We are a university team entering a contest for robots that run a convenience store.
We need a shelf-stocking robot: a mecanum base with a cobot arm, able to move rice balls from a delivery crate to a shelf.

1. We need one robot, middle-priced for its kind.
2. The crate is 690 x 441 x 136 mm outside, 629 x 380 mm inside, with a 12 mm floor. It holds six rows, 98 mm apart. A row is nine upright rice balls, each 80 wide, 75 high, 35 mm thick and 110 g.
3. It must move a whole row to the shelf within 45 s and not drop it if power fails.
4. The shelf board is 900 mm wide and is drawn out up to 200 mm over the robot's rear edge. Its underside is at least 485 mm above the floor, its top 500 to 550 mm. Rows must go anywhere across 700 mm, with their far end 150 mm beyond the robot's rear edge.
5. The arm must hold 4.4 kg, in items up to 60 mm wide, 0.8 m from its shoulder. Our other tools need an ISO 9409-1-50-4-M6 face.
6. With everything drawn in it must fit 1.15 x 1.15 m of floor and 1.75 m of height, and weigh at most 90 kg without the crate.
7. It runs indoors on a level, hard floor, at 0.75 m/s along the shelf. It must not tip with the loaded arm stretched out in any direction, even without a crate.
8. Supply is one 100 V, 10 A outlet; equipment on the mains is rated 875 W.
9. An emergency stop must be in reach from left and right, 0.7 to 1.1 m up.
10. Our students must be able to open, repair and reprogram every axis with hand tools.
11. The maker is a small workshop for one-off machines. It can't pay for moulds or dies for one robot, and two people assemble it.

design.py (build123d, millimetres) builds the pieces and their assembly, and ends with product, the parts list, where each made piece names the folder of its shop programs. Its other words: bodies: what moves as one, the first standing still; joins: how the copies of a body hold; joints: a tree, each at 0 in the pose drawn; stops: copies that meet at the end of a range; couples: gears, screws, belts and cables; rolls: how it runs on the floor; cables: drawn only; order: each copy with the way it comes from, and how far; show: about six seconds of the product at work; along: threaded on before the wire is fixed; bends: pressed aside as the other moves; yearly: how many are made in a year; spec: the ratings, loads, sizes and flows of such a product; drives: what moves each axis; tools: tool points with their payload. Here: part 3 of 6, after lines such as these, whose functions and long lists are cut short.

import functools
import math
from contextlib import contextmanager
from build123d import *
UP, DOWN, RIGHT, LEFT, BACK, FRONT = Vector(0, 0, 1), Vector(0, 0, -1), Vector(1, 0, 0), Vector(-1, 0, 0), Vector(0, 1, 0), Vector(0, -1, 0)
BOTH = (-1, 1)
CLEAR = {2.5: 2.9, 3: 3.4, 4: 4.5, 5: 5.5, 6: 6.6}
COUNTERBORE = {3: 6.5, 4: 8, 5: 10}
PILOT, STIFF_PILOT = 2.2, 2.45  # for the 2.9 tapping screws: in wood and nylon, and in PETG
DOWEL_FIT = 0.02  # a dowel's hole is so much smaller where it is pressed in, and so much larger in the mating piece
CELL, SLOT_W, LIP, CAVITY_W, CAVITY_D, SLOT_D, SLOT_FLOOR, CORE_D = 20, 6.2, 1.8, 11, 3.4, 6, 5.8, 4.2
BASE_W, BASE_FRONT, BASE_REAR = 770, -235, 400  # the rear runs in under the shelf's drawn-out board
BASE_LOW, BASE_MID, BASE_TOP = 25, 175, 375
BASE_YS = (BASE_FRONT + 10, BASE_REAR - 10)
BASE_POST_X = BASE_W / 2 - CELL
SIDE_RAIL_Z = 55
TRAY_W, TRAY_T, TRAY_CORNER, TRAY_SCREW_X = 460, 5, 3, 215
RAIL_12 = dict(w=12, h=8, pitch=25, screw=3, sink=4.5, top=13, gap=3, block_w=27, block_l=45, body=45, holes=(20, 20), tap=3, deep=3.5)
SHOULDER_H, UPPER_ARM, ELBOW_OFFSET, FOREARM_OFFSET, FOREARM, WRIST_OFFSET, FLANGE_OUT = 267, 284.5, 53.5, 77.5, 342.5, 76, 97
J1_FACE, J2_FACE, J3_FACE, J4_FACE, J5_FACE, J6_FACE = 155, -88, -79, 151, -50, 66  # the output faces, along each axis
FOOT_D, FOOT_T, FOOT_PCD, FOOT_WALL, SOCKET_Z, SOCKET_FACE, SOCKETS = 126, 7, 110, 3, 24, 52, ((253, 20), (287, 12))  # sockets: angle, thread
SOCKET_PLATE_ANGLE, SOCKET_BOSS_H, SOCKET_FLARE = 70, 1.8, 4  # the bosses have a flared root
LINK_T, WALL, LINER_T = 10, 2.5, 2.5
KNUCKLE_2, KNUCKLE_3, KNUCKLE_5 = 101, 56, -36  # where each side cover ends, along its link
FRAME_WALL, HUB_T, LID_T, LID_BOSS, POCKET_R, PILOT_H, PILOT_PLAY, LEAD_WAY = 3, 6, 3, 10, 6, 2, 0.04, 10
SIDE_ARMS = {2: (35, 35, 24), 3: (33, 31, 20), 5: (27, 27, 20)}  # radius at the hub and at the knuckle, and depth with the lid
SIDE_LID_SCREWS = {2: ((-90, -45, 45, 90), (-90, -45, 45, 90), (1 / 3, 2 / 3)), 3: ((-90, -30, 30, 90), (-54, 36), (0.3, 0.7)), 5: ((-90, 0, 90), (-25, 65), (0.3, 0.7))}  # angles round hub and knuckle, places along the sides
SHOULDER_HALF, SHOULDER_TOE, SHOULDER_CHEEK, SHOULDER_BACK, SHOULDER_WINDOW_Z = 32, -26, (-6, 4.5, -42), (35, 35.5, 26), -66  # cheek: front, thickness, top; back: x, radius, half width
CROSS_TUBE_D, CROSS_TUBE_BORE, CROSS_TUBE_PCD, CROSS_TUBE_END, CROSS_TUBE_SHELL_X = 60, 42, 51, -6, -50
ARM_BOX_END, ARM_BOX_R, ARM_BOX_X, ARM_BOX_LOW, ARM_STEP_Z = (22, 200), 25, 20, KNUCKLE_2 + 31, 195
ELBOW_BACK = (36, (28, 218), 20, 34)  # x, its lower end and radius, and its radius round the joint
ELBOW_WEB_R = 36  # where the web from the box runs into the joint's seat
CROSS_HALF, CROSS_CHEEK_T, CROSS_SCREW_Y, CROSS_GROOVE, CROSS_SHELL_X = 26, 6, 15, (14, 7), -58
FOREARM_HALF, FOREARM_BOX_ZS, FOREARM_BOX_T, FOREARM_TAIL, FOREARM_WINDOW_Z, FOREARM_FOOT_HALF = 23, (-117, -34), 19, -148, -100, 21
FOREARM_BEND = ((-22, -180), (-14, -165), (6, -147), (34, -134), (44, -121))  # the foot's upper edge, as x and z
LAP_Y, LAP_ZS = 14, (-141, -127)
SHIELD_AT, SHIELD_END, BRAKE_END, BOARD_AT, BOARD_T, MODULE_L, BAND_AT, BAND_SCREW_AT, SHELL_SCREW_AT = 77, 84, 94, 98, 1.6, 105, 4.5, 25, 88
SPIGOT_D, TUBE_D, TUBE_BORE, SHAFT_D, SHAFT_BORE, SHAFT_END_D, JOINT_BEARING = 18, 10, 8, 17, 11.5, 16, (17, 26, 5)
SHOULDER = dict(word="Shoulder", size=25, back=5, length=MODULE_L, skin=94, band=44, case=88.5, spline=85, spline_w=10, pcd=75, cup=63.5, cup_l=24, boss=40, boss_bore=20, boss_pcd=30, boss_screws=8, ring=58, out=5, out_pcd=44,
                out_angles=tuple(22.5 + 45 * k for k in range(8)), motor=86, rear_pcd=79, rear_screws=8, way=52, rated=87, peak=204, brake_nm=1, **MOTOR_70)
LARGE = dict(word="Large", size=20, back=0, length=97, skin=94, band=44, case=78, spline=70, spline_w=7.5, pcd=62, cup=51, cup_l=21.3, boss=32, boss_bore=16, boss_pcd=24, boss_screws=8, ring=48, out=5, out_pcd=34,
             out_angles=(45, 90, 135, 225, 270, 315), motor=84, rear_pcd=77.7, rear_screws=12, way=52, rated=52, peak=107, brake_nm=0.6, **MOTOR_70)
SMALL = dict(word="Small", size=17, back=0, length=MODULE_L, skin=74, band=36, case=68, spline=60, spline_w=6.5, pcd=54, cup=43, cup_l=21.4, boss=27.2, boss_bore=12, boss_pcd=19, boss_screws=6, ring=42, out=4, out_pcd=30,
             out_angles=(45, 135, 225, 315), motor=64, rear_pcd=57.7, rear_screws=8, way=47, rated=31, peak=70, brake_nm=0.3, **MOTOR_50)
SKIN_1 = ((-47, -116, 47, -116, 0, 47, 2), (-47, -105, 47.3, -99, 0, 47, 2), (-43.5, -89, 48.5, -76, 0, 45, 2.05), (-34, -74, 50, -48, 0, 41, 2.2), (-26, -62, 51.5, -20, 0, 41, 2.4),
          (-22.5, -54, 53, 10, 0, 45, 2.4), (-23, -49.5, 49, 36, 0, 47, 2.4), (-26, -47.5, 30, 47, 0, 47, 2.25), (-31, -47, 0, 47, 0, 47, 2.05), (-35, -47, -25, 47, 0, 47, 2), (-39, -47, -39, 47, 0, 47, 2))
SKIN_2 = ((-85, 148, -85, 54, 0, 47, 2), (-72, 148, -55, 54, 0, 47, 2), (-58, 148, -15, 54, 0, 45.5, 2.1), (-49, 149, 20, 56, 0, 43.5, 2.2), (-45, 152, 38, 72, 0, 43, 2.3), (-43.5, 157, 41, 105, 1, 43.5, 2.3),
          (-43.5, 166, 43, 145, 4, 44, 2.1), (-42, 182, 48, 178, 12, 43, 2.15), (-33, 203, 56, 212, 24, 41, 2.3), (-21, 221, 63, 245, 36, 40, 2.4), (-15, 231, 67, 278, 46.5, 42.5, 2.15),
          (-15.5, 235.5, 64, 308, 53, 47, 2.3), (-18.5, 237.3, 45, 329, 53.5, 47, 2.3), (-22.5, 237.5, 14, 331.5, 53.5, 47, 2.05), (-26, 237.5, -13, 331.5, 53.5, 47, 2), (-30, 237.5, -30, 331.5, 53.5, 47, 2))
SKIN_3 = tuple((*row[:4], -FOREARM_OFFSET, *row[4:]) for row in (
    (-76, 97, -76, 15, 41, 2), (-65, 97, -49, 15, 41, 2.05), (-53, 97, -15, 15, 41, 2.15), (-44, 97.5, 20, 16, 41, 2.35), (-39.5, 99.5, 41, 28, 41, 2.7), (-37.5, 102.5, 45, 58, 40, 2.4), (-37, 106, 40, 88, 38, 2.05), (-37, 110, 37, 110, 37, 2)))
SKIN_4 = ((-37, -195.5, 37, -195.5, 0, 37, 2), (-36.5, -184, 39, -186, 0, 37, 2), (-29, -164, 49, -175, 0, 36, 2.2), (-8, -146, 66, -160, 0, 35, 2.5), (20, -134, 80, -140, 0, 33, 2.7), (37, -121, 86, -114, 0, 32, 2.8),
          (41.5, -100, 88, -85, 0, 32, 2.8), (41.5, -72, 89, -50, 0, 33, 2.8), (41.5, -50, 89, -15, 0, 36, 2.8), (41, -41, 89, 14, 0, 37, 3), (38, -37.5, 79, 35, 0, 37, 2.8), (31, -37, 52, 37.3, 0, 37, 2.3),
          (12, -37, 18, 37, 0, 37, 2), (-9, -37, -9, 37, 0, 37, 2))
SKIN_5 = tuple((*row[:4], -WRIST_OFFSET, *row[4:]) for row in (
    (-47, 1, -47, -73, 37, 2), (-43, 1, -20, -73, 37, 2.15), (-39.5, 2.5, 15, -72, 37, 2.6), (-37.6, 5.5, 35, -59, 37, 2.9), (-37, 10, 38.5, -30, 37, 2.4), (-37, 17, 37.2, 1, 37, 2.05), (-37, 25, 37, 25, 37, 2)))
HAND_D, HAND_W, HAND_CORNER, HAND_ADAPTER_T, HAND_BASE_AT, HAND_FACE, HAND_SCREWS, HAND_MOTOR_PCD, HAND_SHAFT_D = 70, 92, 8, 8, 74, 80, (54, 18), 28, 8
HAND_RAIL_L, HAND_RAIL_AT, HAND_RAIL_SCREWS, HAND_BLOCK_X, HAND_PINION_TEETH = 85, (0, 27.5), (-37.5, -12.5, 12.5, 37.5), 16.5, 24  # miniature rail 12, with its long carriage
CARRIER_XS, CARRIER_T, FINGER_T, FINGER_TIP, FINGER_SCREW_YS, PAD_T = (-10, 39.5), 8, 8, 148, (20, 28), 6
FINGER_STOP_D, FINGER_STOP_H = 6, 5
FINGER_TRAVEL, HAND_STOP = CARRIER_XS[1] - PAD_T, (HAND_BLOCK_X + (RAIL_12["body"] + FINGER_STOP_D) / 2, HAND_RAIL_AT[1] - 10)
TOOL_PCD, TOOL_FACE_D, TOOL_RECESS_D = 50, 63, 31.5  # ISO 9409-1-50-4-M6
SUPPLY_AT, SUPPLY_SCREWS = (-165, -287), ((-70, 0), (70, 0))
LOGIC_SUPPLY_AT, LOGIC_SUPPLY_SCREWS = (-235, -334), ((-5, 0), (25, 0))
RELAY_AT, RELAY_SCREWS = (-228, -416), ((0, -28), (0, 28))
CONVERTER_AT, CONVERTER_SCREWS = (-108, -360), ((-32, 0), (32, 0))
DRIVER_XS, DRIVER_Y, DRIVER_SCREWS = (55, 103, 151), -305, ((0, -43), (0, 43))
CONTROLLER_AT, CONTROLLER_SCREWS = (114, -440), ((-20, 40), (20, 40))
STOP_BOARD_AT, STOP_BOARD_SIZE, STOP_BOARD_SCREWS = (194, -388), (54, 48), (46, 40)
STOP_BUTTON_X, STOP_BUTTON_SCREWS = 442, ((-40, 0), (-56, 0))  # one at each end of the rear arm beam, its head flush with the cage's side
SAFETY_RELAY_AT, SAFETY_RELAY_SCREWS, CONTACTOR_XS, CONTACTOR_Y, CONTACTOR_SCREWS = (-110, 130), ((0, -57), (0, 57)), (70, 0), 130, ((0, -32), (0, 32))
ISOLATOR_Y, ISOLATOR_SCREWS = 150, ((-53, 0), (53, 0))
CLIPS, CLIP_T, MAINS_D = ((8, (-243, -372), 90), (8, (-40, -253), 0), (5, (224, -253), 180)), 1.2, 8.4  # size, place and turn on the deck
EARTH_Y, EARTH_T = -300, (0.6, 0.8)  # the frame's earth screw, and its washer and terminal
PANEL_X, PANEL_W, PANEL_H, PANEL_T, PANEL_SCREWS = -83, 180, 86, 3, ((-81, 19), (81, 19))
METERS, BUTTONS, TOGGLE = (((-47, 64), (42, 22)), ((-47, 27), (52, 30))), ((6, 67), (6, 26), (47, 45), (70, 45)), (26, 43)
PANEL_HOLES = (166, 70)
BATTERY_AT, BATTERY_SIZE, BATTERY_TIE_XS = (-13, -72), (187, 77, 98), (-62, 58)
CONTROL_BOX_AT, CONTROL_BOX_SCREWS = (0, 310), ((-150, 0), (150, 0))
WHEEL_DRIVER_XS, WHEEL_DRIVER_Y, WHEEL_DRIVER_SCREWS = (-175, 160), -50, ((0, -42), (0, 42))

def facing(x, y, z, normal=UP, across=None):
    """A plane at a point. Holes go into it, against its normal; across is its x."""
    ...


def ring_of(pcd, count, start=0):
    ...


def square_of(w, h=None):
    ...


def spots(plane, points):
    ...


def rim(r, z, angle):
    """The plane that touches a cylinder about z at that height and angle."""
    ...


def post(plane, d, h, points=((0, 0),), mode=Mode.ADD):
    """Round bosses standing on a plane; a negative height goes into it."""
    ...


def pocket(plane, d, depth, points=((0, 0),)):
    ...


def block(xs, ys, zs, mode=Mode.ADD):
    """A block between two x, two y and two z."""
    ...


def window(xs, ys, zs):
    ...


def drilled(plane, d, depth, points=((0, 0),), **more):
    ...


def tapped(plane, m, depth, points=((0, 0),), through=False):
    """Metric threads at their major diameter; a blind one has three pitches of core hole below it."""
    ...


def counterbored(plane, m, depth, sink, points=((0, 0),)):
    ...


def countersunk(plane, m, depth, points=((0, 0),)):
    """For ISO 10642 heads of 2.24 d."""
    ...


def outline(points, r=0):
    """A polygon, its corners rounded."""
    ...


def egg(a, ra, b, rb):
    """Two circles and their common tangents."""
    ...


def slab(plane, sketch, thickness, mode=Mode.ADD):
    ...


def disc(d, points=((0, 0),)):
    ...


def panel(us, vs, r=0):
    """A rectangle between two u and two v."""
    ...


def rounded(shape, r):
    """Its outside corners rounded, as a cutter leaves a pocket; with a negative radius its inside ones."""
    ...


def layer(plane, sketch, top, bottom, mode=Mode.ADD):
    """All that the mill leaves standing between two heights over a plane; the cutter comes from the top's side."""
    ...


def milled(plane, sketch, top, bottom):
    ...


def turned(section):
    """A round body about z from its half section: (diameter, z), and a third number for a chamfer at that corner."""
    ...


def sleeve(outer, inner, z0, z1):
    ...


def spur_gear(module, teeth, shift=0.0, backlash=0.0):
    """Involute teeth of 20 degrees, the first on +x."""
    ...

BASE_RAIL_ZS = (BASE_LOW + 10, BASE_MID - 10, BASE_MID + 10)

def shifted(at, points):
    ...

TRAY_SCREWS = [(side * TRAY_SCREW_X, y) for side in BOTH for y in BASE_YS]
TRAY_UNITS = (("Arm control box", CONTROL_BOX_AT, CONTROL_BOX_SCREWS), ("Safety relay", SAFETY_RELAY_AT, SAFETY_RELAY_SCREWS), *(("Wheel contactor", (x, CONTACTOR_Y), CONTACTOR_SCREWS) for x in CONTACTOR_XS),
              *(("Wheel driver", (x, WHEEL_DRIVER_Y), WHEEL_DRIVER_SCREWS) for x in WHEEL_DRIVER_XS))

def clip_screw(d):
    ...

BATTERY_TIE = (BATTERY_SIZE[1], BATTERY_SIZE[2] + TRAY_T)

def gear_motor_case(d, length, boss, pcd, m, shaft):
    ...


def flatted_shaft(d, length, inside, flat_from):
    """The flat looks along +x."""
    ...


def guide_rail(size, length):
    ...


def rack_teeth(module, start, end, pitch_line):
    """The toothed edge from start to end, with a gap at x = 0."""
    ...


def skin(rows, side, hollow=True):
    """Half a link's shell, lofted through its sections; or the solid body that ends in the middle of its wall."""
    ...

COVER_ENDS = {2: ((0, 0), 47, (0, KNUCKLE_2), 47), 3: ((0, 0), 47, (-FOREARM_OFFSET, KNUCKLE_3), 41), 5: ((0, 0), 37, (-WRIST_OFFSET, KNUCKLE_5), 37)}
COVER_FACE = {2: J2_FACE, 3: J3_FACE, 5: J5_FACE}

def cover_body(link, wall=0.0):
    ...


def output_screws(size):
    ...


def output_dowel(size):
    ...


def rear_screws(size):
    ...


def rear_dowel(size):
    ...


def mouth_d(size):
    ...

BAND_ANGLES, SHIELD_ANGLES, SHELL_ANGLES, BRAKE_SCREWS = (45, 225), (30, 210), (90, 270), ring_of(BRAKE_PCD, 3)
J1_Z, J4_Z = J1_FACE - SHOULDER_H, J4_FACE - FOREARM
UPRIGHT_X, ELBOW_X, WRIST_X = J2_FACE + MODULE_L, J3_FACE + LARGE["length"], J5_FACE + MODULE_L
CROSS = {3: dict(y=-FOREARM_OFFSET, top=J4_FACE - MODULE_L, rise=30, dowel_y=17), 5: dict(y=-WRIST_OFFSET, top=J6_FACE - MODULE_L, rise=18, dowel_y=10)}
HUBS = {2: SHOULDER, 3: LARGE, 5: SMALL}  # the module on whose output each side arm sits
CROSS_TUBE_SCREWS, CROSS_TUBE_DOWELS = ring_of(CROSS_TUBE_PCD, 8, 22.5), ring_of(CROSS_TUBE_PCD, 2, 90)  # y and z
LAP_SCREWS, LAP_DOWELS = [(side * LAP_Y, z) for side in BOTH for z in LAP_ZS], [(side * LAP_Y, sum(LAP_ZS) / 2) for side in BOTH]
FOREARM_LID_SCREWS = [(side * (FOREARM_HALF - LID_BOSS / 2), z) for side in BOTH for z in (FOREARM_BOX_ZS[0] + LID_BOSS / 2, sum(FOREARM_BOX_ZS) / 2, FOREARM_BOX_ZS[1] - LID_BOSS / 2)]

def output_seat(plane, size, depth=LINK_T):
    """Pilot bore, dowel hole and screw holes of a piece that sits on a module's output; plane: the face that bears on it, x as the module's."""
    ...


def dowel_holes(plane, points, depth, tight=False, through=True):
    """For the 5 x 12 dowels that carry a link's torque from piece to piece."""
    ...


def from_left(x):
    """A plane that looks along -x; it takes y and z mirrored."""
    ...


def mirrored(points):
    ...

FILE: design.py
def pilot(size, at=(0, 0)):
    """The spigot that enters a motor housing's mouth."""
    return disc(mouth_d(size) - PILOT_PLAY, [at])


def module_seat(plane, size, sink=0):
    """Screw holes and dowel hole of a seat that carries a module by its rear face; plane: the face that bears on it, x as the module's."""
    drilled(plane, CLEAR[3], LINK_T, rear_screws(size), through=True)
    drilled(plane, 2.9, 6.5, rear_dowel(size), ream=3.03)
    if sink:
        drilled(Plane(plane.origin - plane.z_dir * (LINK_T + sink), plane.x_dir, -plane.z_dir), COUNTERBORE[3], sink, [(x, y) for x, y in rear_screws(size) if x < 0], flat=True)


def round_egg(a, ra, b, rb, at_a, at_b, along):
    """Where a lid's screws stand: at angles round each end of its outline, and at fractions along both sides."""
    a, b, ra, rb = Vector(*a), Vector(*b), ra - LID_BOSS / 2, rb - LID_BOSS / 2
    way = (b - a).normalized()
    points = [a - way.rotate(Axis.Z, angle) * ra for angle in at_a] + [b + way.rotate(Axis.Z, angle) * rb for angle in at_b]
    points += [a + (b - a) * t + way.rotate(Axis.Z, 90 * side) * (ra + (rb - ra) * t) for t in along for side in BOTH]
    return [(p.X, p.Y) for p in points]


def box_pocket(inside, screws, top, floor):
    """Hollows a frame along x, and leaves a tapped boss for each screw of its lid."""
    milled(Plane.YZ, rounded(inside - disc(LID_BOSS, screws), POCKET_R), top, floor)
    out = RIGHT * math.copysign(1, top - floor)
    for y, z in screws:
        tapped(facing(top, y, z, out), 4, 8.5)


def lid(shape, screws, x, out):
    """It closes a frame's box, which makes that stiff in twist."""
    slab(Plane.YZ.offset(x), shape, out.X * LID_T)
    for y, z in screws:
        countersunk(facing(x + out.X * LID_T, y, z, out), 4, LID_T)


def cover_screws(link):
    """y and z of the two screws that hold a side cover, and of the two that hold its liner."""
    end = Vector(*COVER_ENDS[link][2])
    return [tuple(end / 2 + end.normalized().rotate(Axis.Z, 90) * (side * 14))[:2] for side in BOTH]


def lid_face(link):
    return COVER_FACE[link] - SIDE_ARMS[link][2]


def side_lid_screws(link):
    return round_egg((0, 0), SIDE_ARMS[link][0], COVER_ENDS[link][2], SIDE_ARMS[link][1], *SIDE_LID_SCREWS[link])


def knuckle_joint(link):
    """y and z of the screws, the dowels and the trunk's hole where a side arm meets its cross piece."""
    if link == 2:
        return shifted((0, KNUCKLE_2), CROSS_TUBE_SCREWS), shifted((0, KNUCKLE_2), CROSS_TUBE_DOWELS), (0, KNUCKLE_2)
    y, top, rise, dowel_y = CROSS[link].values()
    middle = (y, top + (rise - LINK_T) / 2)
    return shifted(middle, square_of(2 * CROSS_SCREW_Y, rise)), shifted(middle, ((-dowel_y, 0), (dowel_y, 0))), (y, top - CROSS_GROOVE[1] - 1)


def make_arm_foot():
    """A recess in its web centres the first joint's motor housing."""
    top, web, bore = J1_FACE - BAND_AT - LARGE["band"] - 0.5, J1_FACE - LARGE["length"], LARGE["skin"] - 2 * FOOT_WALL
    recess, under = LARGE["motor"] + PILOT_PLAY, facing(0, 0, web - LINK_T, DOWN)
    with BuildPart() as foot:
        turned([(bore, 0), (FOOT_D, 0), (FOOT_D, FOOT_T, 1), (LARGE["skin"], FOOT_T), (LARGE["skin"], top, 0.4), (bore, top), (bore, web + 3), (recess, web + 3, 0.5), (recess, web),
                (LARGE["way"], web), (LARGE["way"], web - LINK_T, 0.5), (bore, web - LINK_T)])
        drilled(facing(0, 0, 0, DOWN), CLEAR[5], FOOT_T, ring_of(FOOT_PCD, 5, -90), through=True)
        drilled(under, CLEAR[3], LINK_T, rear_screws(LARGE), through=True)
        drilled(under, 2.9, LINK_T, rear_dowel(LARGE), through=True, ream=3.03)
        for angle, thread in SOCKETS:
            drilled(rim(LARGE["skin"] / 2, SOCKET_Z, angle), thread + 6, 6, through=True)
        for z in SOCKET_PLATE_ZS:
            tapped(rim(LARGE["skin"] / 2, z, 270), 3, FOOT_WALL + 0.5, through=True)
    return foot.part


SOCKET_PLATE_ZS, SOCKET_PLATE_R = (SOCKET_Z - 12, SOCKET_Z + 12), LARGE["skin"] / 2 + 3


def make_socket_plate():
    """Each boss flares into the plate at 45 degrees, which keeps a wall round the recess for its nut."""
    low, top = FOOT_T + 0.5, SOCKET_Z + 17
    sector = outline([(0, 0), *(tuple(FRONT.rotate(Axis.Z, side * SOCKET_PLATE_ANGLE / 2) * FOOT_D)[:2] for side in BOTH)])
    with BuildPart() as plate:
        post(Plane.XY, 2 * SOCKET_PLATE_R, top)
        for angle, thread in SOCKETS:
            boss = thread + 7
            post(rim(SOCKET_FACE, SOCKET_Z, angle), boss, -SOCKET_BOSS_H)
            with Locations(rim(SOCKET_FACE - SOCKET_BOSS_H, SOCKET_Z, angle)):
                Cone(boss / 2 + SOCKET_FLARE, boss / 2, SOCKET_FLARE, align=(Align.CENTER, Align.CENTER, Align.MAX))
        slab(Plane.XY.offset(low), sector, top - low, Mode.INTERSECT)
        pocket(facing(0, 0, top), LARGE["skin"], top)
        for angle, thread in SOCKETS:
            pocket(rim(SOCKET_FACE, SOCKET_Z, angle), thread + 0.3, 9)
            pocket(rim(SOCKET_FACE - 3, SOCKET_Z, angle), thread + 6, 9)
        for z in SOCKET_PLATE_ZS:
            countersunk(rim(SOCKET_PLATE_R, z, 270), 3, 4)
    return plate.part


def make_arm_socket(d):
    with BuildPart() as socket:
        turned([(0, -12), (d, -12), (d, 0), (d + 4, 0), (d + 4, 2), (d, 2), (d, 10), (0, 10)])
    return socket.part


def make_arm_socket_nut(d):
    with BuildPart() as nut:
        with BuildSketch():
            RegularPolygon(d / 2 + 2.8, 6)
            Circle(d / 2, mode=Mode.SUBTRACT)
        extrude(amount=-3)
    return nut.part


def make_arm_plug(d):
    with BuildPart() as plug:
        turned([(d, 3), (d + 5, 3, 0.6), (d + 5, 15, 0.6), (d + 1, 15), (d + 1, 28), (d - 3, 36), (0, 36), (0, 10), (d, 10)])
    return plug.part


def make_shoulder_frame():
    """One channel from the first joint's output to the second joint's seat; both faces are cut in one set-up."""
    (front, t, top), (back, back_r, back_half), width = SHOULDER_CHEEK, SHOULDER_BACK, (-SHOULDER_HALF, SHOULDER_HALF)
    channel = panel(width, (J1_Z, top)) - panel((t - SHOULDER_HALF, SHOULDER_HALF - t), (J1_Z + LINK_T, 0), 6.5)
    ring = disc(SHOULDER["motor"] - 1) & panel((-41.5, 41.5), (-50, 50))
    with BuildPart() as frame:
        layer(Plane.YZ, panel(width, (J1_Z, J1_Z + LINK_T)), SHOULDER_TOE, front)
        layer(Plane.YZ, channel, front, UPRIGHT_X - PILOT_H)
        layer(Plane.YZ, channel + pilot(SHOULDER), UPRIGHT_X - PILOT_H, UPRIGHT_X)
        layer(Plane.YZ, rounded(ring + panel(width, (J1_Z, 0)), -10), UPRIGHT_X, UPRIGHT_X + LINK_T)
        layer(Plane.YZ, rounded(disc(2 * back_r) + panel((-back_half, back_half), (J1_Z + 2, 0), 3), -10), back, UPRIGHT_X + LINK_T)
        milled(Plane.YZ, disc(SHOULDER["way"]), UPRIGHT_X - PILOT_H, back)
        milled(Plane.YZ, panel((-9, 9), (SHOULDER_WINDOW_Z - 14, SHOULDER_WINDOW_Z + 14), 8.5), back, UPRIGHT_X)
        module_seat(facing(UPRIGHT_X, 0, 0, LEFT, UP), SHOULDER, back - UPRIGHT_X - LINK_T)
        output_seat(facing(0, 0, J1_Z, DOWN), LARGE)
        for side in BOTH:
            tapped(facing(0, side * SHOULDER_HALF, J1_Z + LINK_T / 2, BACK * side), 3, 7)
    return frame.part


def side_arm_outline(link, inset=0):
    return egg((0, 0), SIDE_ARMS[link][0] - inset, COVER_ENDS[link][2], SIDE_ARMS[link][1] - inset)


def make_side_arm(link):
    """A box from a joint's output to the link's knuckle; the trunk runs inside it."""
    face, top, (screws, pins, way) = Plane.YZ.offset(COVER_FACE[link]), lid_face(link) + LID_T, knuckle_joint(link)
    with BuildPart() as arm:
        layer(Plane.YZ, side_arm_outline(link), top, COVER_FACE[link])
        box_pocket(side_arm_outline(link, FRAME_WALL), side_lid_screws(link), top, COVER_FACE[link] - HUB_T)
        output_seat(facing(COVER_FACE[link], 0, 0, RIGHT, UP), HUBS[link], HUB_T)
        tapped(face, 3, HUB_T, cover_screws(link), through=True)
        drilled(face, CLEAR[5], HUB_T, screws, through=True)
        dowel_holes(face, pins, HUB_T)
        drilled(face, LEAD_WAY, HUB_T, [way], through=True)
    return arm.part


def make_side_lid(link):
    with BuildPart() as plate:
        lid(side_arm_outline(link), side_lid_screws(link), lid_face(link) + LID_T, LEFT)
        tapped(Plane.YZ.offset(lid_face(link) + LID_T), 3, LID_T, cover_screws(link), through=True)
    return plate.part


def make_cross_tube():
    """Its z runs across the arm from the side arm, and its x along the link."""
    length = CROSS_TUBE_END - J2_FACE
    with BuildPart() as tube:
        turned([(CROSS_TUBE_BORE, 0, 0.5), (CROSS_TUBE_D, 0, 0.5), (CROSS_TUBE_D, length, 0.5), (CROSS_TUBE_BORE, length, 0.5)])
        for end in (-Plane.XY, facing(0, 0, length)):
            tapped(end, 5, 12, CROSS_TUBE_SCREWS)
            dowel_holes(end, [(z, y) for y, z in CROSS_TUBE_DOWELS], 7.5, tight=True, through=False)
        for angle in SHELL_ANGLES:
            tapped(rim(CROSS_TUBE_D / 2, CROSS_TUBE_SHELL_X - J2_FACE, angle), 3, 9.5, through=True)
    return tube.part


ARM_BOX = ((0, KNUCKLE_2), CROSS_TUBE_D / 2, ARM_BOX_END, ARM_BOX_R)
ARM_LID_SCREWS = round_egg(*ARM_BOX, (), (-45, 45), (0.42, 0.66, 0.9))


def arm_box_outline(inset=0):
    return egg(ARM_BOX[0], ARM_BOX[1] - inset, ARM_BOX_END, ARM_BOX_R - inset) & panel((-60, 60), (ARM_BOX_LOW + inset, UPPER_ARM))


def make_upper_arm():
    """A box from the cross tube up, and behind it the elbow joint's seat."""
    elbow, seat, (back, low, low_r, back_r), (screws, pins, _) = (ELBOW_OFFSET, UPPER_ARM), ELBOW_X + LINK_T, ELBOW_BACK, knuckle_joint(2)
    with BuildPart() as arm:
        layer(Plane.YZ, egg(*ARM_BOX), CROSS_TUBE_END, ELBOW_X - PILOT_H)
        layer(Plane.YZ, egg(*ARM_BOX) + pilot(LARGE, elbow), ELBOW_X - PILOT_H, ELBOW_X)
        layer(Plane.YZ, rounded(egg(*ARM_BOX) + egg(ARM_BOX_END, ARM_BOX_R, elbow, ELBOW_WEB_R) + disc(LARGE["motor"], [elbow]), -10), ELBOW_X, seat)
        layer(Plane.YZ, egg(low, low_r, elbow, back_r), back, seat)
        box_pocket(arm_box_outline(FRAME_WALL), ARM_LID_SCREWS, CROSS_TUBE_END, ARM_BOX_X - FRAME_WALL)
        milled(Plane.YZ, disc(CROSS_TUBE_BORE - 2, [(0, KNUCKLE_2)]), CROSS_TUBE_END, seat)
        milled(Plane.YZ, disc(LARGE["way"], [elbow]), ELBOW_X - PILOT_H, back)
        milled(Plane.YZ, panel((-40, 58), (KNUCKLE_2 - 40, ARM_STEP_Z), 9), seat, ARM_BOX_X)
        module_seat(facing(ELBOW_X, *elbow, LEFT, UP), LARGE, back - seat)
        drilled(Plane.YZ.offset(ARM_BOX_X), CLEAR[5], ARM_BOX_X - CROSS_TUBE_END, screws, through=True)
        dowel_holes(from_left(CROSS_TUBE_END), mirrored(pins), 7.5, through=False)
    return arm.part


def make_upper_arm_lid():
    with BuildPart() as plate:
        lid(arm_box_outline(), ARM_LID_SCREWS, CROSS_TUBE_END, LEFT)
    return plate.part


def make_cross_piece(link):
    """A channel from a side arm to the seat of the next joint; both faces are cut in one set-up, and the trunk runs in a groove under it."""
    (y, top, rise, _), face, (screws, pins, _) = CROSS[link].values(), COVER_FACE[link], knuckle_joint(link)
    web, ring, inner = panel((face, 0), (y - CROSS_HALF, y + CROSS_HALF)), disc(SMALL["motor"] + 1, [(0, y)]), CROSS_HALF - CROSS_CHEEK_T
    channel, butt = web - panel((face + LINK_T, 40), (y - inner, y + inner), POCKET_R) - disc(SMALL["motor"] + 2, [(0, y)]), from_left(face)
    with BuildPart() as piece:
        layer(Plane.XY, channel, top + rise, top + PILOT_H)
        layer(Plane.XY, channel + pilot(SMALL, (0, y)), top + PILOT_H, top)
        layer(Plane.XY, rounded(web + ring, -10), top, top - LINK_T)
        milled(Plane.XY, disc(SMALL["way"], [(0, y)]), top + PILOT_H, top - LINK_T)
        milled(Plane.XY, panel((face - 8, -10), (y - CROSS_GROOVE[0] / 2, y + CROSS_GROOVE[0] / 2), 6.5), top - LINK_T, top - LINK_T + CROSS_GROOVE[1])
        module_seat(facing(0, y, top), SMALL)
        tapped(butt, 5, 11.5, mirrored(screws))
        dowel_holes(butt, mirrored(pins), 7.5, tight=True, through=False)
        if link == 3:
            for side in BOTH:
                tapped(facing(CROSS_SHELL_X, y + side * CROSS_HALF, top - LINK_T / 2, BACK * side), 3, 7)
    return piece.part


def make_forearm_foot():
    """A cranked channel from the fourth joint's output to the forearm's box."""
    toe, top, half = FOREARM_BEND[0][0], FOREARM_BEND[-1][1], FOREARM_FOOT_HALF
    side_view = outline([(toe, J4_Z), (-toe, J4_Z), (-toe + 2, J4_Z + LINK_T), (WRIST_X, FOREARM_TAIL - 4), (WRIST_X, top), *FOREARM_BEND[::-1]])
    with BuildPart() as foot:
        layer(Plane.XZ, rounded(side_view, -10), half, -half)
        milled(Plane.XY, panel((toe - 16, WRIST_X - 13), (CROSS_CHEEK_T - half, half - CROSS_CHEEK_T), 14), top, J4_Z + LINK_T)
        milled(Plane.XY, panel((WRIST_X - 24, WRIST_X + 8), (-6, 6), 5.5), top, LAP_ZS[0])
        output_seat(facing(0, 0, J4_Z, DOWN), SMALL)
        tapped(Plane.YZ.offset(WRIST_X), 4, 9.5, LAP_SCREWS)
        dowel_holes(Plane.YZ.offset(WRIST_X), LAP_DOWELS, 7.5, tight=True, through=False)
        for side in BOTH:
            tapped(facing(0, side * half, J4_Z + LINK_T / 2, BACK * side), 3, 7)
    return foot.part


def forearm_box_outline(inset=0):
    return panel((inset - FOREARM_HALF, FOREARM_HALF - inset), (FOREARM_BOX_ZS[0] + inset, FOREARM_BOX_ZS[1] - inset), LID_BOSS / 2 - inset)


def make_forearm():
    """A box between a tail for the foot and the fifth joint's seat; the trunk runs inside it."""
    top, seat, end = WRIST_X + FOREARM_BOX_T, WRIST_X + LINK_T, FOREARM_BOX_ZS[1]
    with BuildPart() as arm:
        layer(Plane.YZ, forearm_box_outline(), top, seat)
        layer(Plane.YZ, rounded(disc(SMALL["motor"] + 1) + panel((-FOREARM_HALF, FOREARM_HALF), (FOREARM_TAIL, 0), 6), -10), seat, WRIST_X)
        layer(Plane.YZ, pilot(SMALL), WRIST_X - PILOT_H, WRIST_X)
        box_pocket(forearm_box_outline(FRAME_WALL), FOREARM_LID_SCREWS, top, WRIST_X + FRAME_WALL)
        milled(Plane.YZ, disc(SMALL["way"]), seat, WRIST_X - PILOT_H)
        milled(Plane.YZ, panel((-6, 6), (end - 12, end + 8), 5.5), top, seat)
        milled(Plane.YZ, panel((-6, 6), (FOREARM_WINDOW_Z - 12, FOREARM_WINDOW_Z + 12), 5.5), WRIST_X + FRAME_WALL, WRIST_X)
        module_seat(facing(WRIST_X, 0, 0, LEFT, UP), SMALL)
        drilled(Plane.YZ.offset(seat), CLEAR[4], LINK_T, LAP_SCREWS, through=True)
        dowel_holes(Plane.YZ.offset(seat), LAP_DOWELS, LINK_T)
    return arm.part


def make_forearm_lid():
    with BuildPart() as plate:
        lid(forearm_box_outline(), FOREARM_LID_SCREWS, WRIST_X + FOREARM_BOX_T, RIGHT)
    return plate.part


TOOL_L = FLANGE_OUT - J6_FACE
TOOL_SCREWS, TOOL_PIN = ring_of(TOOL_PCD, 4, 45), [(0, TOOL_PCD / 2)]


def make_tool_flange():
    """Its origin is J6's output face."""
    skirt = 0.5 - BAND_AT
    with BuildPart() as flange:
        turned([(SMALL["spline"] + 4, skirt), (SMALL["skin"], skirt, 0.4), (SMALL["skin"], TOOL_L - 3, 1), (TOOL_FACE_D, TOOL_L - 3), (TOOL_FACE_D, TOOL_L, 0.4), (TOOL_RECESS_D, TOOL_L, 0.4),
                (TOOL_RECESS_D, TOOL_L - 6), (SPIGOT_D, TOOL_L - 6), (SPIGOT_D, 0, 0.3), (SMALL["spline"] + 4, 0)])
        counterbored(facing(0, 0, TOOL_L), 4, TOOL_L, TOOL_L - LINK_T, output_screws(SMALL))
        drilled(-Plane.XY, 2.9, 7, output_dowel(SMALL), ream=3.03)
        tapped(facing(0, 0, TOOL_L), 6, 10, TOOL_SCREWS)
        drilled(facing(0, 0, TOOL_L), 5.8, 8, TOOL_PIN, ream=6 + DOWEL_FIT)
    return flange.part


# ---------------------------------------------------------------- shells and covers
SKINS = {1: SKIN_1, 2: SKIN_2, 3: SKIN_3, 4: SKIN_4, 5: SKIN_5}
# Where each half shell is screwed to the frame: x, z, the middle's y, and how far out from it the boss bears
SHELL_SCREWS = {1: ((J2_FACE + SHELL_SCREW_AT + SHOULDER["back"], 0, 0, SHOULDER["motor"] / 2), (0, J1_Z + LINK_T / 2, 0, SHOULDER_HALF)),
                2: ((J3_FACE + SHELL_SCREW_AT, UPPER_ARM, ELBOW_OFFSET, LARGE["motor"] / 2), (CROSS_TUBE_SHELL_X, KNUCKLE_2, 0, CROSS_TUBE_D / 2)),
                3: ((0, J4_FACE - SHELL_SCREW_AT, -FOREARM_OFFSET, SMALL["motor"] / 2), (CROSS_SHELL_X, CROSS[3]["top"] - LINK_T / 2, -FOREARM_OFFSET, CROSS_HALF)),
                4: ((J5_FACE + SHELL_SCREW_AT, 0, 0, SMALL["motor"] / 2), (0, J4_Z + LINK_T / 2, 0, FOREARM_FOOT_HALF)),
                5: ((0, J6_FACE - SHELL_SCREW_AT, -WRIST_OFFSET, SMALL["motor"] / 2),)}
BOSS_FLOOR, COVER_SEAT = 2.5, 3.5


def make_shell(link, side):
    seats = [facing(x, y + side * out, z, BACK * side) for x, z, y, out in SHELL_SCREWS[link]]
    with BuildPart() as bosses:
        for seat in seats:
            post(seat, 9.5, 40)
        add(skin(SKINS[link], side, False), mode=Mode.INTERSECT)
    with BuildPart() as shell:
        add(skin(SKINS[link], side))
        add(bosses.part)
        for seat in seats:
            post(seat, CLEAR[3], BOSS_FLOOR, mode=Mode.SUBTRACT)
            post(seat.offset(BOSS_FLOOR), 6.4, 40, mode=Mode.SUBTRACT)
    return shell.part


def make_side_cover(link):
    seat = Plane.YZ.offset(lid_face(link))
    with BuildPart() as bosses:
        post(seat, 9.5, -30, cover_screws(link))
        add(cover_body(link, WALL / 2), mode=Mode.INTERSECT)
    with BuildPart() as cover:
        add(cover_body(link))
        add(cover_body(link, WALL), mode=Mode.SUBTRACT)
        add(bosses.part)
        pocket(seat, CLEAR[3], COVER_SEAT, cover_screws(link))
        pocket(seat.offset(-COVER_SEAT), 6.4, 30, cover_screws(link))
    return cover.part


def make_cover_liner(link):
    """The side cover's flat inner wall."""
    plane = Plane.YZ.offset(COVER_FACE[link] + LINER_T)
    with BuildPart() as liner:
        slab(plane, egg(*COVER_ENDS[link]), -LINER_T)
        pocket(plane, HUBS[link]["spline"] + 2, LINER_T)
        pocket(plane, 2 * COVER_ENDS[link][3] - 12, LINER_T, [COVER_ENDS[link][2]])
        countersunk(plane, 3, LINER_T, cover_screws(link))
    return liner.part


# ---------------------------------------------------------------- two-finger gripper: z runs out from the tool flange
HAND_RAIL_SPOTS = [(side * (HAND_RAIL_AT[0] + x), side * HAND_RAIL_AT[1]) for side in BOTH for x in HAND_RAIL_SCREWS]
CARRIER_AT, HAND_PINION_SCREW, HAND_BACKLASH = HAND_FACE + RAIL_12["top"], 12.5, 0.15
HAND_TEETH_AT, HAND_MOTOR_SCREWS = CARRIER_AT - HAND_BASE_AT, ring_of(HAND_MOTOR_PCD, 4, 45)
HAND_PINION_BLANK = [(HAND_SHAFT_D, 9), (17, 9), (17, HAND_TEETH_AT), (HAND_PINION_TEETH + 2, HAND_TEETH_AT), (HAND_PINION_TEETH + 2, HAND_TEETH_AT + CARRIER_T), (HAND_SHAFT_D, HAND_TEETH_AT + CARRIER_T)]


def make_hand_adapter():
    with BuildPart() as adapter:
        turned([(SPIGOT_D, -4), (TOOL_RECESS_D - 0.04, -4, 0.4), (TOOL_RECESS_D - 0.04, 0), (HAND_D, 0, 0.4), (HAND_D, HAND_ADAPTER_T), (SPIGOT_D, HAND_ADAPTER_T, 0.3)])
        drilled(facing(0, 0, HAND_ADAPTER_T), CLEAR[6], HAND_ADAPTER_T, TOOL_SCREWS, through=True)
        tapped(facing(0, 0, HAND_ADAPTER_T), 3, HAND_ADAPTER_T, square_of(*HAND_SCREWS[::-1]), through=True)
        drilled(facing(0, 0, HAND_ADAPTER_T), 5.8, HAND_ADAPTER_T, TOOL_PIN, through=True, ream=6 - DOWEL_FIT)
    return adapter.part


def make_hand_body():
    bottom = facing(0, 0, HAND_ADAPTER_T)
    with BuildPart() as body:
        for inset, mode in ((0, Mode.ADD), (WALL, Mode.SUBTRACT)):
            for z, length, r in ((HAND_ADAPTER_T, HAND_D, 34), (HAND_BASE_AT - 34, HAND_D + 3, 28), (HAND_BASE_AT, HAND_W, HAND_CORNER)):
                with BuildSketch(Plane.XY.offset(z)):
                    RectangleRounded(length - 2 * inset, HAND_D - 2 * inset, r - inset)
            loft(mode=mode)
        for side in BOTH:
            block((-13, 13), (side * 23, side * 31), (HAND_ADAPTER_T, HAND_ADAPTER_T + 3))
            block((-10, 10), (side * 31, side * 33), (HAND_ADAPTER_T, HAND_ADAPTER_T + 3))
            block((side * 23, side * 31), (-HAND_D / 2 + 1, HAND_D / 2 - 1), (HAND_BASE_AT - 9, HAND_BASE_AT))
        pocket(bottom.offset(3), CLEAR[3], 3, square_of(*HAND_SCREWS[::-1]))
        pocket(facing(0, 0, HAND_BASE_AT), PILOT, 9, square_of(*HAND_SCREWS))
    return body.part


def make_hand_base():
    face, t = facing(0, 0, HAND_FACE), HAND_FACE - HAND_BASE_AT
    with BuildPart() as base:
        with BuildSketch(face):
            RectangleRounded(HAND_W, HAND_D, HAND_CORNER)
        extrude(amount=-t)
        pocket(face, 22.2, t)
        drilled(face, CLEAR[3], t, square_of(*HAND_SCREWS) + HAND_MOTOR_SCREWS, through=True)
        tapped(face, 3, t, HAND_RAIL_SPOTS + [(side * HAND_STOP[0], side * HAND_STOP[1]) for side in BOTH], through=True)
    return base.part


def make_hand_motor():
    return gear_motor_case(36, 56, 22, HAND_MOTOR_PCD, 3, HAND_SHAFT_D)


def make_hand_motor_shaft():
    return flatted_shaft(HAND_SHAFT_D - 0.02, 24, 11.9, 4)


def make_hand_pinion():
    (_, low), (hub, _) = HAND_PINION_BLANK[:2]
    with BuildPart() as gear:
        slab(Plane.XY.offset(HAND_TEETH_AT), spur_gear(1, HAND_PINION_TEETH, backlash=HAND_BACKLASH), CARRIER_T)
        post(facing(0, 0, low), hub, HAND_TEETH_AT - low)
        pocket(facing(0, 0, HAND_TEETH_AT + CARRIER_T), HAND_SHAFT_D, HAND_TEETH_AT + CARRIER_T)
        tapped(rim(hub / 2, HAND_PINION_SCREW, 0), 4, 5.5, through=True)
    return gear.part


def make_finger_rail():
    return guide_rail(RAIL_12, HAND_RAIL_L)


def make_finger_stop():
    with BuildPart() as end:
        sleeve(FINGER_STOP_D, 3.2, 0, FINGER_STOP_H)
    return end.part


def make_finger_carrier():
    """With the finger's rack on its inner edge."""
    (near, far), outer, tips = CARRIER_XS, HAND_RAIL_AT[1] + RAIL_12["block_w"] / 2 + 1, HAND_PINION_TEETH / 2 - 1
    with BuildPart() as carrier:
        layer(Plane.XY, outline([(near, tips), (far, tips), (far, outer), (near + 12, outer), (near, outer - 20)]), CARRIER_AT + CARRIER_T, CARRIER_AT)
        gaps = [(x, -y) for x, y in rack_teeth(1, near, far, -HAND_PINION_TEETH / 2)]
        slab(Plane.XY.offset(CARRIER_AT), outline([*gaps, (far, 0), (near, 0)]), CARRIER_T, Mode.SUBTRACT)
        counterbored(facing(HAND_BLOCK_X, HAND_RAIL_AT[1], CARRIER_AT + CARRIER_T), 3, CARRIER_T, 2.5, square_of(*RAIL_12["holes"]))
        tapped(facing(far, 0, CARRIER_AT + CARRIER_T / 2, RIGHT), 4, 7.2, [(y, 0) for y in FINGER_SCREW_YS])
    return carrier.part


def make_finger():
    plane, root = Plane.YZ.offset(CARRIER_XS[1] + FINGER_T), CARRIER_AT + CARRIER_T
    with BuildPart() as finger:
        slab(plane, outline([(14, CARRIER_AT - 1), (34, CARRIER_AT - 1), (34, root + 4), (9, root + 26), (9, FINGER_TIP), (-9, FINGER_TIP), (-9, root + 14), (14, root + 1)], 2), -FINGER_T)
        drilled(plane, CLEAR[4], FINGER_T, [(y, CARRIER_AT + CARRIER_T / 2) for y in FINGER_SCREW_YS], through=True)
    return finger.part


def make_finger_pad():
    with BuildPart() as pad:
        block((CARRIER_XS[1] - PAD_T, CARRIER_XS[1]), (-9, 9), (FINGER_TIP - 22, FINGER_TIP))
    return pad.part

# ---------------------------------------------------------------- electrics: each unit stands on z = 0
def ears(points, w, t=2, hole=3.2):
    """A mounting flange under a unit, out to its screws."""
    xs, ys = zip(*points)
    block((min(xs) - (5 if xs[0] != xs[1] else w / 2), max(xs) + (5 if xs[0] != xs[1] else w / 2)), (min(ys) - (5 if ys[0] != ys[1] else w / 2), max(ys) + (5 if ys[0] != ys[1] else w / 2)), (0, t))
    pocket(facing(0, 0, t), hole, t, points)


def make_power_supply():
    with BuildPart() as supply:
        block((-107.5, 107.5), (-25, 25), (0, 115))
        window((90, 107.5), (-25, 5), (6, 109))
        for k in range(9):  # terminals
            block((90, 103), (-8, 5), (10 + 11 * k, 18 + 11 * k))
        for k in range(5):
            window((48 + 7 * k, 51 + 7 * k), (-25, -22), (62, 88))
        for x in (5, 12, 78, 85, 92):
            window((x, x + 3), (-20, -2), (112, 115))
        for k in range(20):
            window((-98 + 10 * k, -94 + 10 * k), (14, 22), (112, 115))
        pocket(-Plane.XY, 4, 6, SUPPLY_SCREWS)
    return supply.part


def make_terminal_cover():
    with BuildPart() as cover:
        block((90, 107.5), (-9, -8), (6, 109))
        for k in range(8):
            block((90, 107.5), (-8, 5), (19 + 11 * k, 20 + 11 * k))
    return cover.part


def make_cable_clip(d):
    """Drawn closed; the cable runs along y."""
    axis = facing(0, 5, d / 2 + CLIP_T, BACK)
    with BuildPart() as clip:
        post(axis, d + 2 * CLIP_T, -10)
        block((0, clip_screw(d) + 5), (-5, 5), (0, 2 * CLIP_T))
        pocket(axis, d, 10)
        pocket(facing(clip_screw(d), 0, 2 * CLIP_T), 4.4, 2 * CLIP_T)
    return clip.part


def make_toothed_washer():  # DIN 6798 M5
    with BuildPart() as washer:
        sleeve(10, 5.3, 0, EARTH_T[0])
    return washer.part


def make_earth_terminal():
    with BuildPart() as terminal:
        sleeve(9.5, 5.3, 0, EARTH_T[1])
        block((4, 9), (-2, 2), (0, EARTH_T[1]))
        post(facing(7.3, 0, 2.6, RIGHT), 4.9, 10.5)
    return terminal.part


def make_logic_supply():
    with BuildPart() as supply:
        block((-38, 38), (-18, 18), (0, 72))
        pocket(facing(0, 0, 72), 4.5, 2, [(-30 + 8.5 * i, 9 * j) for i in range(8) for j in (-1, 0, 1)])
        window((26, 31), (-18, -16), (28, 40))
        block((38, 48), (-6, 8), (8, 58))
        pocket(-Plane.XY, 4, 6, LOGIC_SUPPLY_SCREWS)
    return supply.part


def make_stop_relay():
    with BuildPart() as relay:
        ears(RELAY_SCREWS, 20)
        block((-17, 17), (-22, 22), (0, 34))
        block((-14, 14), (-10, 10), (34, 42))
        pocket(facing(0, 0, 34), 7, 5, square_of(20, 32))
    return relay.part


def make_converter():
    with BuildPart() as converter:
        ears(CONVERTER_SCREWS, 30)
        block((-26, 26), (8, 16), (0, 78))
        for x in range(-2, 24, 5):  # heat sink
            block((x, x + 2), (-14, 8), (14, 70))
        block((-26, -12), (0, 8), (60, 78))
        window((-24, -14), (0, 0.6), (62, 76))  # display
        post(facing(-16, 8, 0, FRONT), 10, 16, ((0, 16), (0, 32)))
    return converter.part


def make_stepper_driver():
    with BuildPart() as driver:
        ears(DRIVER_SCREWS, 24)
        block((-16, 16), (-37, 37), (0, 62))
        for z in range(8, 58, 8):
            window((11, 16), (-37, 37), (z, z + 4))
    return driver.part


def make_driver_terminals():
    with BuildPart() as terminals:
        block((-14, -3), (-32, 32), (62, 74))
        pocket(facing(-8.5, 0, 74), 3, 5, [(0, 5 * k + 2.5) for k in range(-6, 6)])
    return terminals.part


SHIELD_PINS = [(side * 24.25, y) for side in BOTH for y in (-11, 8.5, 28)]


def make_controller():
    with BuildPart() as controller:
        block((-27, 27), (-34, 46), (0, 4))
        block((-22, -10), (-37, -21), (4, 15))
        window((-20, -12), (-37, -30), (6, 13))
        block((12, 21), (-36, -22), (4, 15))
        for side in BOTH:
            block((side * 22.5, side * 26), (-14, 31), (4, 17))
        pocket(facing(0, 0, 17), 1.5, 6, SHIELD_PINS)
        pocket(facing(0, 0, 4), 3.2, 4, CONTROLLER_SCREWS)
    return controller.part


def make_controller_shield():
    with BuildPart() as shield:
        block((-27, 27), (-32, 33), (17, 18.6))
        post(facing(0, 0, 17), 1.5, -6, SHIELD_PINS)
        for x, y in square_of(24, 26):
            for side in BOTH:
                block((x - 10, x + 10), (y + side * 5, y + side * 7.5), (18.6, 27))
    return shield.part


def make_stop_board():
    with BuildPart() as board:
        with BuildSketch():
            Rectangle(*STOP_BOARD_SIZE)
        extrude(amount=BOARD_T)
        pocket(facing(0, 0, BOARD_T), 3.2, BOARD_T, square_of(*STOP_BOARD_SCREWS))
    return board.part


def make_ferrite_filter():
    with BuildPart() as ferrite:
        post(facing(-17, 0, 10, RIGHT), 23, 34)
        block((-17, 17), (-12, 12), (0, 21), Mode.INTERSECT)
        pocket(facing(17, 0, 10, RIGHT), 8, 34)
    return ferrite.part


def make_control_panel():
    """Its face is y = 0."""
    with BuildPart() as panel:
        block((-PANEL_W / 2, PANEL_W / 2), (0, PANEL_T), (0, PANEL_H))
        block((-PANEL_W / 2, PANEL_W / 2), (0, 26), (0, 3))
        for x in (-PANEL_W / 2, PANEL_W / 2 - 3):
            slab(Plane.YZ.offset(x), outline([(0, 0), (26, 0), (PANEL_T, PANEL_H - 6), (0, PANEL_H - 6)]), 3)
        for (x, z), (w, h) in METERS:
            window((x - w / 2 - 0.1, x + w / 2 + 0.1), (0, PANEL_T), (z - h / 2 - 0.1, z + h / 2 + 0.1))
        pocket(Plane.XZ, 12.3, PANEL_T, BUTTONS)
        pocket(Plane.XZ, 6.3, PANEL_T, [TOGGLE])
        pocket(Plane.XZ, 3.2, PANEL_T, shifted((0, PANEL_H / 2), square_of(*PANEL_HOLES)))
        pocket(facing(0, 0, 3), 3.2, 3, PANEL_SCREWS)
    return panel.part


def make_meter(w, h):
    with BuildPart() as meter:
        block((-w / 2, w / 2), (-h / 2, h / 2), (-9, 0))
        block((-w / 2 - 2, w / 2 + 2), (-h / 2 - 2, h / 2 + 2), (0, 2))
        window((3 - w / 2, w / 2 - 3), (3 - h / 2, h / 2 - 3), (1.4, 2))
        for side in BOTH:  # sprung catches
            slab(Plane.XZ.offset(-4), outline([(side * w / 2, -PANEL_T), (side * (w / 2 + 0.5), -PANEL_T), (side * w / 2, -7)]), 8)
            window((side * (w / 2 - 2.2), side * (w / 2 - 0.9)), (-h / 2, h / 2), (-9, -1))
    return meter.part


def make_push_button():
    with BuildPart() as button:
        turned([(0, -18), (12, -18), (12, 0), (15, 0), (15, 1.6, 0.6), (10, 1.6), (10, 0.8), (9, 0.8), (9, 2.4, 0.4), (0, 2.4)])
    return button.part


def make_toggle_switch():
    with BuildPart() as switch:
        turned([(0, 0), (6, 0), (6, 8), (2.4, 8), (3.2, 18, 0.6), (0, 18)])
        block((-4, 4), (-6.5, 6.5), (-10, 0))
    return switch.part


def make_panel_nut(d):
    with BuildPart() as nut:
        with BuildSketch():
            RegularPolygon(d / 2 + 2.3, 6)
            Circle(d / 2, mode=Mode.SUBTRACT)
        extrude(amount=2)
    return nut.part


def make_laptop():
    with BuildPart() as laptop:
        with BuildSketch():
            RectangleRounded(356, 240, 6)
        extrude(amount=22)
        with BuildSketch(Plane.XY.offset(14)):
            Rectangle(360, 244)
            RectangleRounded(352, 236, 5, mode=Mode.SUBTRACT)
        extrude(amount=1.5, mode=Mode.SUBTRACT)
    return laptop.part


def make_usb_hub():
    with BuildPart() as hub:
        with BuildSketch():
            RectangleRounded(96, 20, 4)
        extrude(amount=12)
        for x in (-30, -12, 14, 32):
            window((x - 6, x + 6), (4, 10), (4, 9))
    return hub.part


def make_battery():
    with BuildPart() as battery:
        with BuildSketch():
            RectangleRounded(*BATTERY_SIZE[:2], 4)
        extrude(amount=BATTERY_SIZE[2])
        for side in BOTH:
            window((side * 72, side * 95), (-10, 10), (BATTERY_SIZE[2] - 9, BATTERY_SIZE[2]))
            post(facing(side * 83, 0, BATTERY_SIZE[2] - 9), 10, 6)
    return battery.part


def make_arm_control_box():
    with BuildPart() as box:
        ears(CONTROL_BOX_SCREWS, 60, hole=CLEAR[4])
        block((-142, 142), (-67, 67), (0, 101))
        for k in range(-8, 9):
            window((12 * k - 2, 12 * k + 2), (65, 67), (25, 80))
    return box.part


def make_wheel_driver():
    with BuildPart() as driver:
        ears(WHEEL_DRIVER_SCREWS, 52, hole=CLEAR[4])
        block((-26, 26), (-35, 35), (0, 22))
        for x in range(-22, 22, 6):
            window((x, x + 3), (-22, 35), (12, 22))
    return driver.part


def make_safety_relay():
    with BuildPart() as relay:
        ears(SAFETY_RELAY_SCREWS, 30, hole=CLEAR[4])
        block((-22.5, 22.5), (-49.5, 49.5), (0, 84))
        block((-22.5, 22.5), (-30, 30), (84, 114))
        pocket(facing(0, 0, 84), 3.5, 6, [(5 * k + 2.5, side * 40) for k in range(-4, 4) for side in BOTH])
    return relay.part


def make_wheel_contactor():
    with BuildPart() as contactor:
        ears(CONTACTOR_SCREWS, 20, hole=CLEAR[4])
        post(Plane.XY, 48, 58)
        post(facing(0, 0, 58), 9, 8, ((-12, 0), (12, 0)))
    return contactor.part


def make_isolator_box():
    """The charging socket lies beside the knob."""
    with BuildPart() as box:
        ears(ISOLATOR_SCREWS, 18, 3, CLEAR[5])
        slab(Plane.XY, panel((-45, 45), (-25, 25), 5), 36)
        post(facing(28, 0, 36), 22, 4)
        pocket(facing(28, 0, 40), 16, 12)
    return box.part


def make_isolator_knob():
    with BuildPart() as knob:
        post(facing(-16, 0, 36), 36, 5)
        slab(Plane.XY.offset(41), panel((-33, 1), (-4, 4), 3), 13)
    return knob.part


def make_stop_button_box():
    with BuildPart() as box:
        block((STOP_BUTTON_SCREWS[1][0] - 7, 0), (-9, 9), (0, 3))
        pocket(facing(0, 0, 3), CLEAR[5], 3, STOP_BUTTON_SCREWS)
        slab(Plane.YZ.offset(-30), panel((-18, 18), (0, 44), 3), 60)
    return box.part


def make_stop_button():
    with BuildPart() as button:
        turned([(0, 0), (24, 0), (24, 16), (40, 16), (40, 26, 4), (0, 28)])
    return button.part


# ---------------------------------------------------------------- where everything goes, in the order of assembly
COPIES, BODIES, STEPS, SCOPE = {}, {"base": []}, [[]], [(Location(), "base")]
JOINS, JOINTS, COUPLES, STOPS, DRIVES, BENDS, CABLES, ROLLING = [], [], [], [], [], [], [], []


@contextmanager
def within(frame=Location(), body=None):
    """Places and directions are given in this frame, and copies belong to this body."""
    SCOPE.append((SCOPE[-1][0] * frame, body or SCOPE[-1][1]))
    yield
    SCOPE.pop()


def point(p):
    return [round(v, 4) for v in (SCOPE[-1][0] * Pos(*p)).position]


def direction(v):
    return [round(a - b, 4) for a, b in zip(point(v), point((0, 0, 0)))]


def place(name, at=Location(), body=None):
    COPIES.setdefault(name, []).append(SCOPE[-1][0] * (at.location if isinstance(at, Plane) else at))
    copy = f"{name}-{len(COPIES[name])}"
    BODIES.setdefault(body or SCOPE[-1][1], []).append(copy)
    return copy


def step(copies, way=None, travel=40, **more):
    STEPS[-1].append({"put": copies, **({"from": direction(way), "travel": travel} if way else {}), **more})
    return copies


def put(name, at=Location(), way=None, travel=40, body=None):
    return step([place(name, at, body)], way, travel)[0]


@contextmanager
def aside(name, way=None, travel=40, **more):
    """What is put inside is built as a group, which then comes in from that way."""
    STEPS.append([])
    yield
    steps = STEPS.pop()
    STEPS[-1].append({"group": name, "steps": steps})
    step(["@" + name], way, travel, **more)


def screws(name, plane, points=((0, 0),), body=None, down=8, **more):
    """down: how far the tip goes before it reaches the seat."""
    return step([place(name, spot, body) for spot in spots(plane, points)], plane.z_dir, float(name.rpartition("x")[2]) + down, **more)


def slot_nuts(m, plane, points=((0, 0),)):
    """Under the lips of a slot in that face, which runs along the plane's x."""
    for spot in spots(plane.offset(-LIP), points):
        step([place(f"Hammer nut M{m}", spot)], plane.z_dir, 12, turn={"at": point(spot.position), "axis": direction(plane.z_dir), "angle": 90})


def sunk(name, x, y, z, normal, points=((0, 0),), sink=SLOT_D):
    """Screws whose heads sink into a profile at that face."""
    return screws(name, facing(x, y, z, normal).offset(-sink), points)


def join(a, b, how):
    JOINS.append([a, b, how])


def joint(name, kind, on, moves, at=(0, 0, 0), axis=UP, span=None, **more):
    JOINTS.append({"name": name, "type": kind, "on": on, "moves": moves, "at": point(at), "axis": direction(axis), **({"range": list(span)} if span else {}), **more})


def follow(name, drive, ratio, between, **more):
    COUPLES.append({"follows": name, "drive": drive, "ratio": ratio, "between": between, **more})


def drive(name, by, rated, peak, speed, **more):
    DRIVES.append({"joint": name, "by": by, "rated": rated, "peak": peak, "speed": speed, **more})


def stop(name, at, *between):
    STOPS.append({"joint": name, "at": at, "between": list(between)})


def bearing(number, at, way, travel, shaft_body, housing_body=None):
    return step([place(f"Bearing {number} inner ring", at, shaft_body), place(f"Bearing {number} outer ring", at, housing_body)], way, travel)


def tie(name, at, *held):
    copy, = step([place(name, at)], in_place="tied")
    for piece in held:
        join(copy, piece, "tie")


def base_frame():
    for y, out in zip(BASE_YS, (FRONT, BACK)):
        if out is BACK:
            for side in BOTH:
                put("Base side rail", Pos(side * (BASE_POST_X + 10), 0, SIDE_RAIL_Z), BACK)
            sunk("Cap screw M5x25", 0, BASE_FRONT, SIDE_RAIL_Z, FRONT, [(side * (BASE_POST_X + 10), 0) for side in BOTH])
            STEPS.append([])
        put("Base low rail", Pos(0, y, BASE_RAIL_ZS[0]))
        for side in BOTH:
            put("Base post", Pos(side * BASE_POST_X, y, 0) * Rot(0, 0, 90 - 90 * side), RIGHT * side)
            if side < 0:
                put("Base middle rail", Pos(0, y, BASE_MID), RIGHT)
            for z in BASE_RAIL_ZS:
                sunk("Cap screw M5x45", side * BASE_W / 2, y, z, RIGHT * side)
    rear = STEPS.pop()
    STEPS[-1].append({"group": "rear frame", "steps": rear})
    step(["@rear frame"], BACK)
    sunk("Cap screw M5x25", 0, BASE_REAR, SIDE_RAIL_Z, BACK, [(side * (BASE_POST_X + 10), 0) for side in BOTH])


def base_tray():
    slot_nuts(5, facing(0, 0, BASE_LOW + CELL), TRAY_SCREWS)
    with within(Pos(0, 0, BASE_LOW + CELL + TRAY_T)):
        tray = put("Base tray", way=UP)
        screws("Cap screw M5x10", Plane.XY, TRAY_SCREWS)
        battery = put("Battery", Pos(*BATTERY_AT), UP, 200)
        for x in BATTERY_TIE_XS:
            tie("Battery strap", Pos(BATTERY_AT[0] + x, BATTERY_AT[1], BATTERY_SIZE[2] - BATTERY_TIE[1] / 2), battery, tray)
        for name, at, points in TRAY_UNITS:
            put(name, Pos(*at), UP, 200)
            screws("Cap screw M4x6", facing(*at, 2), points)
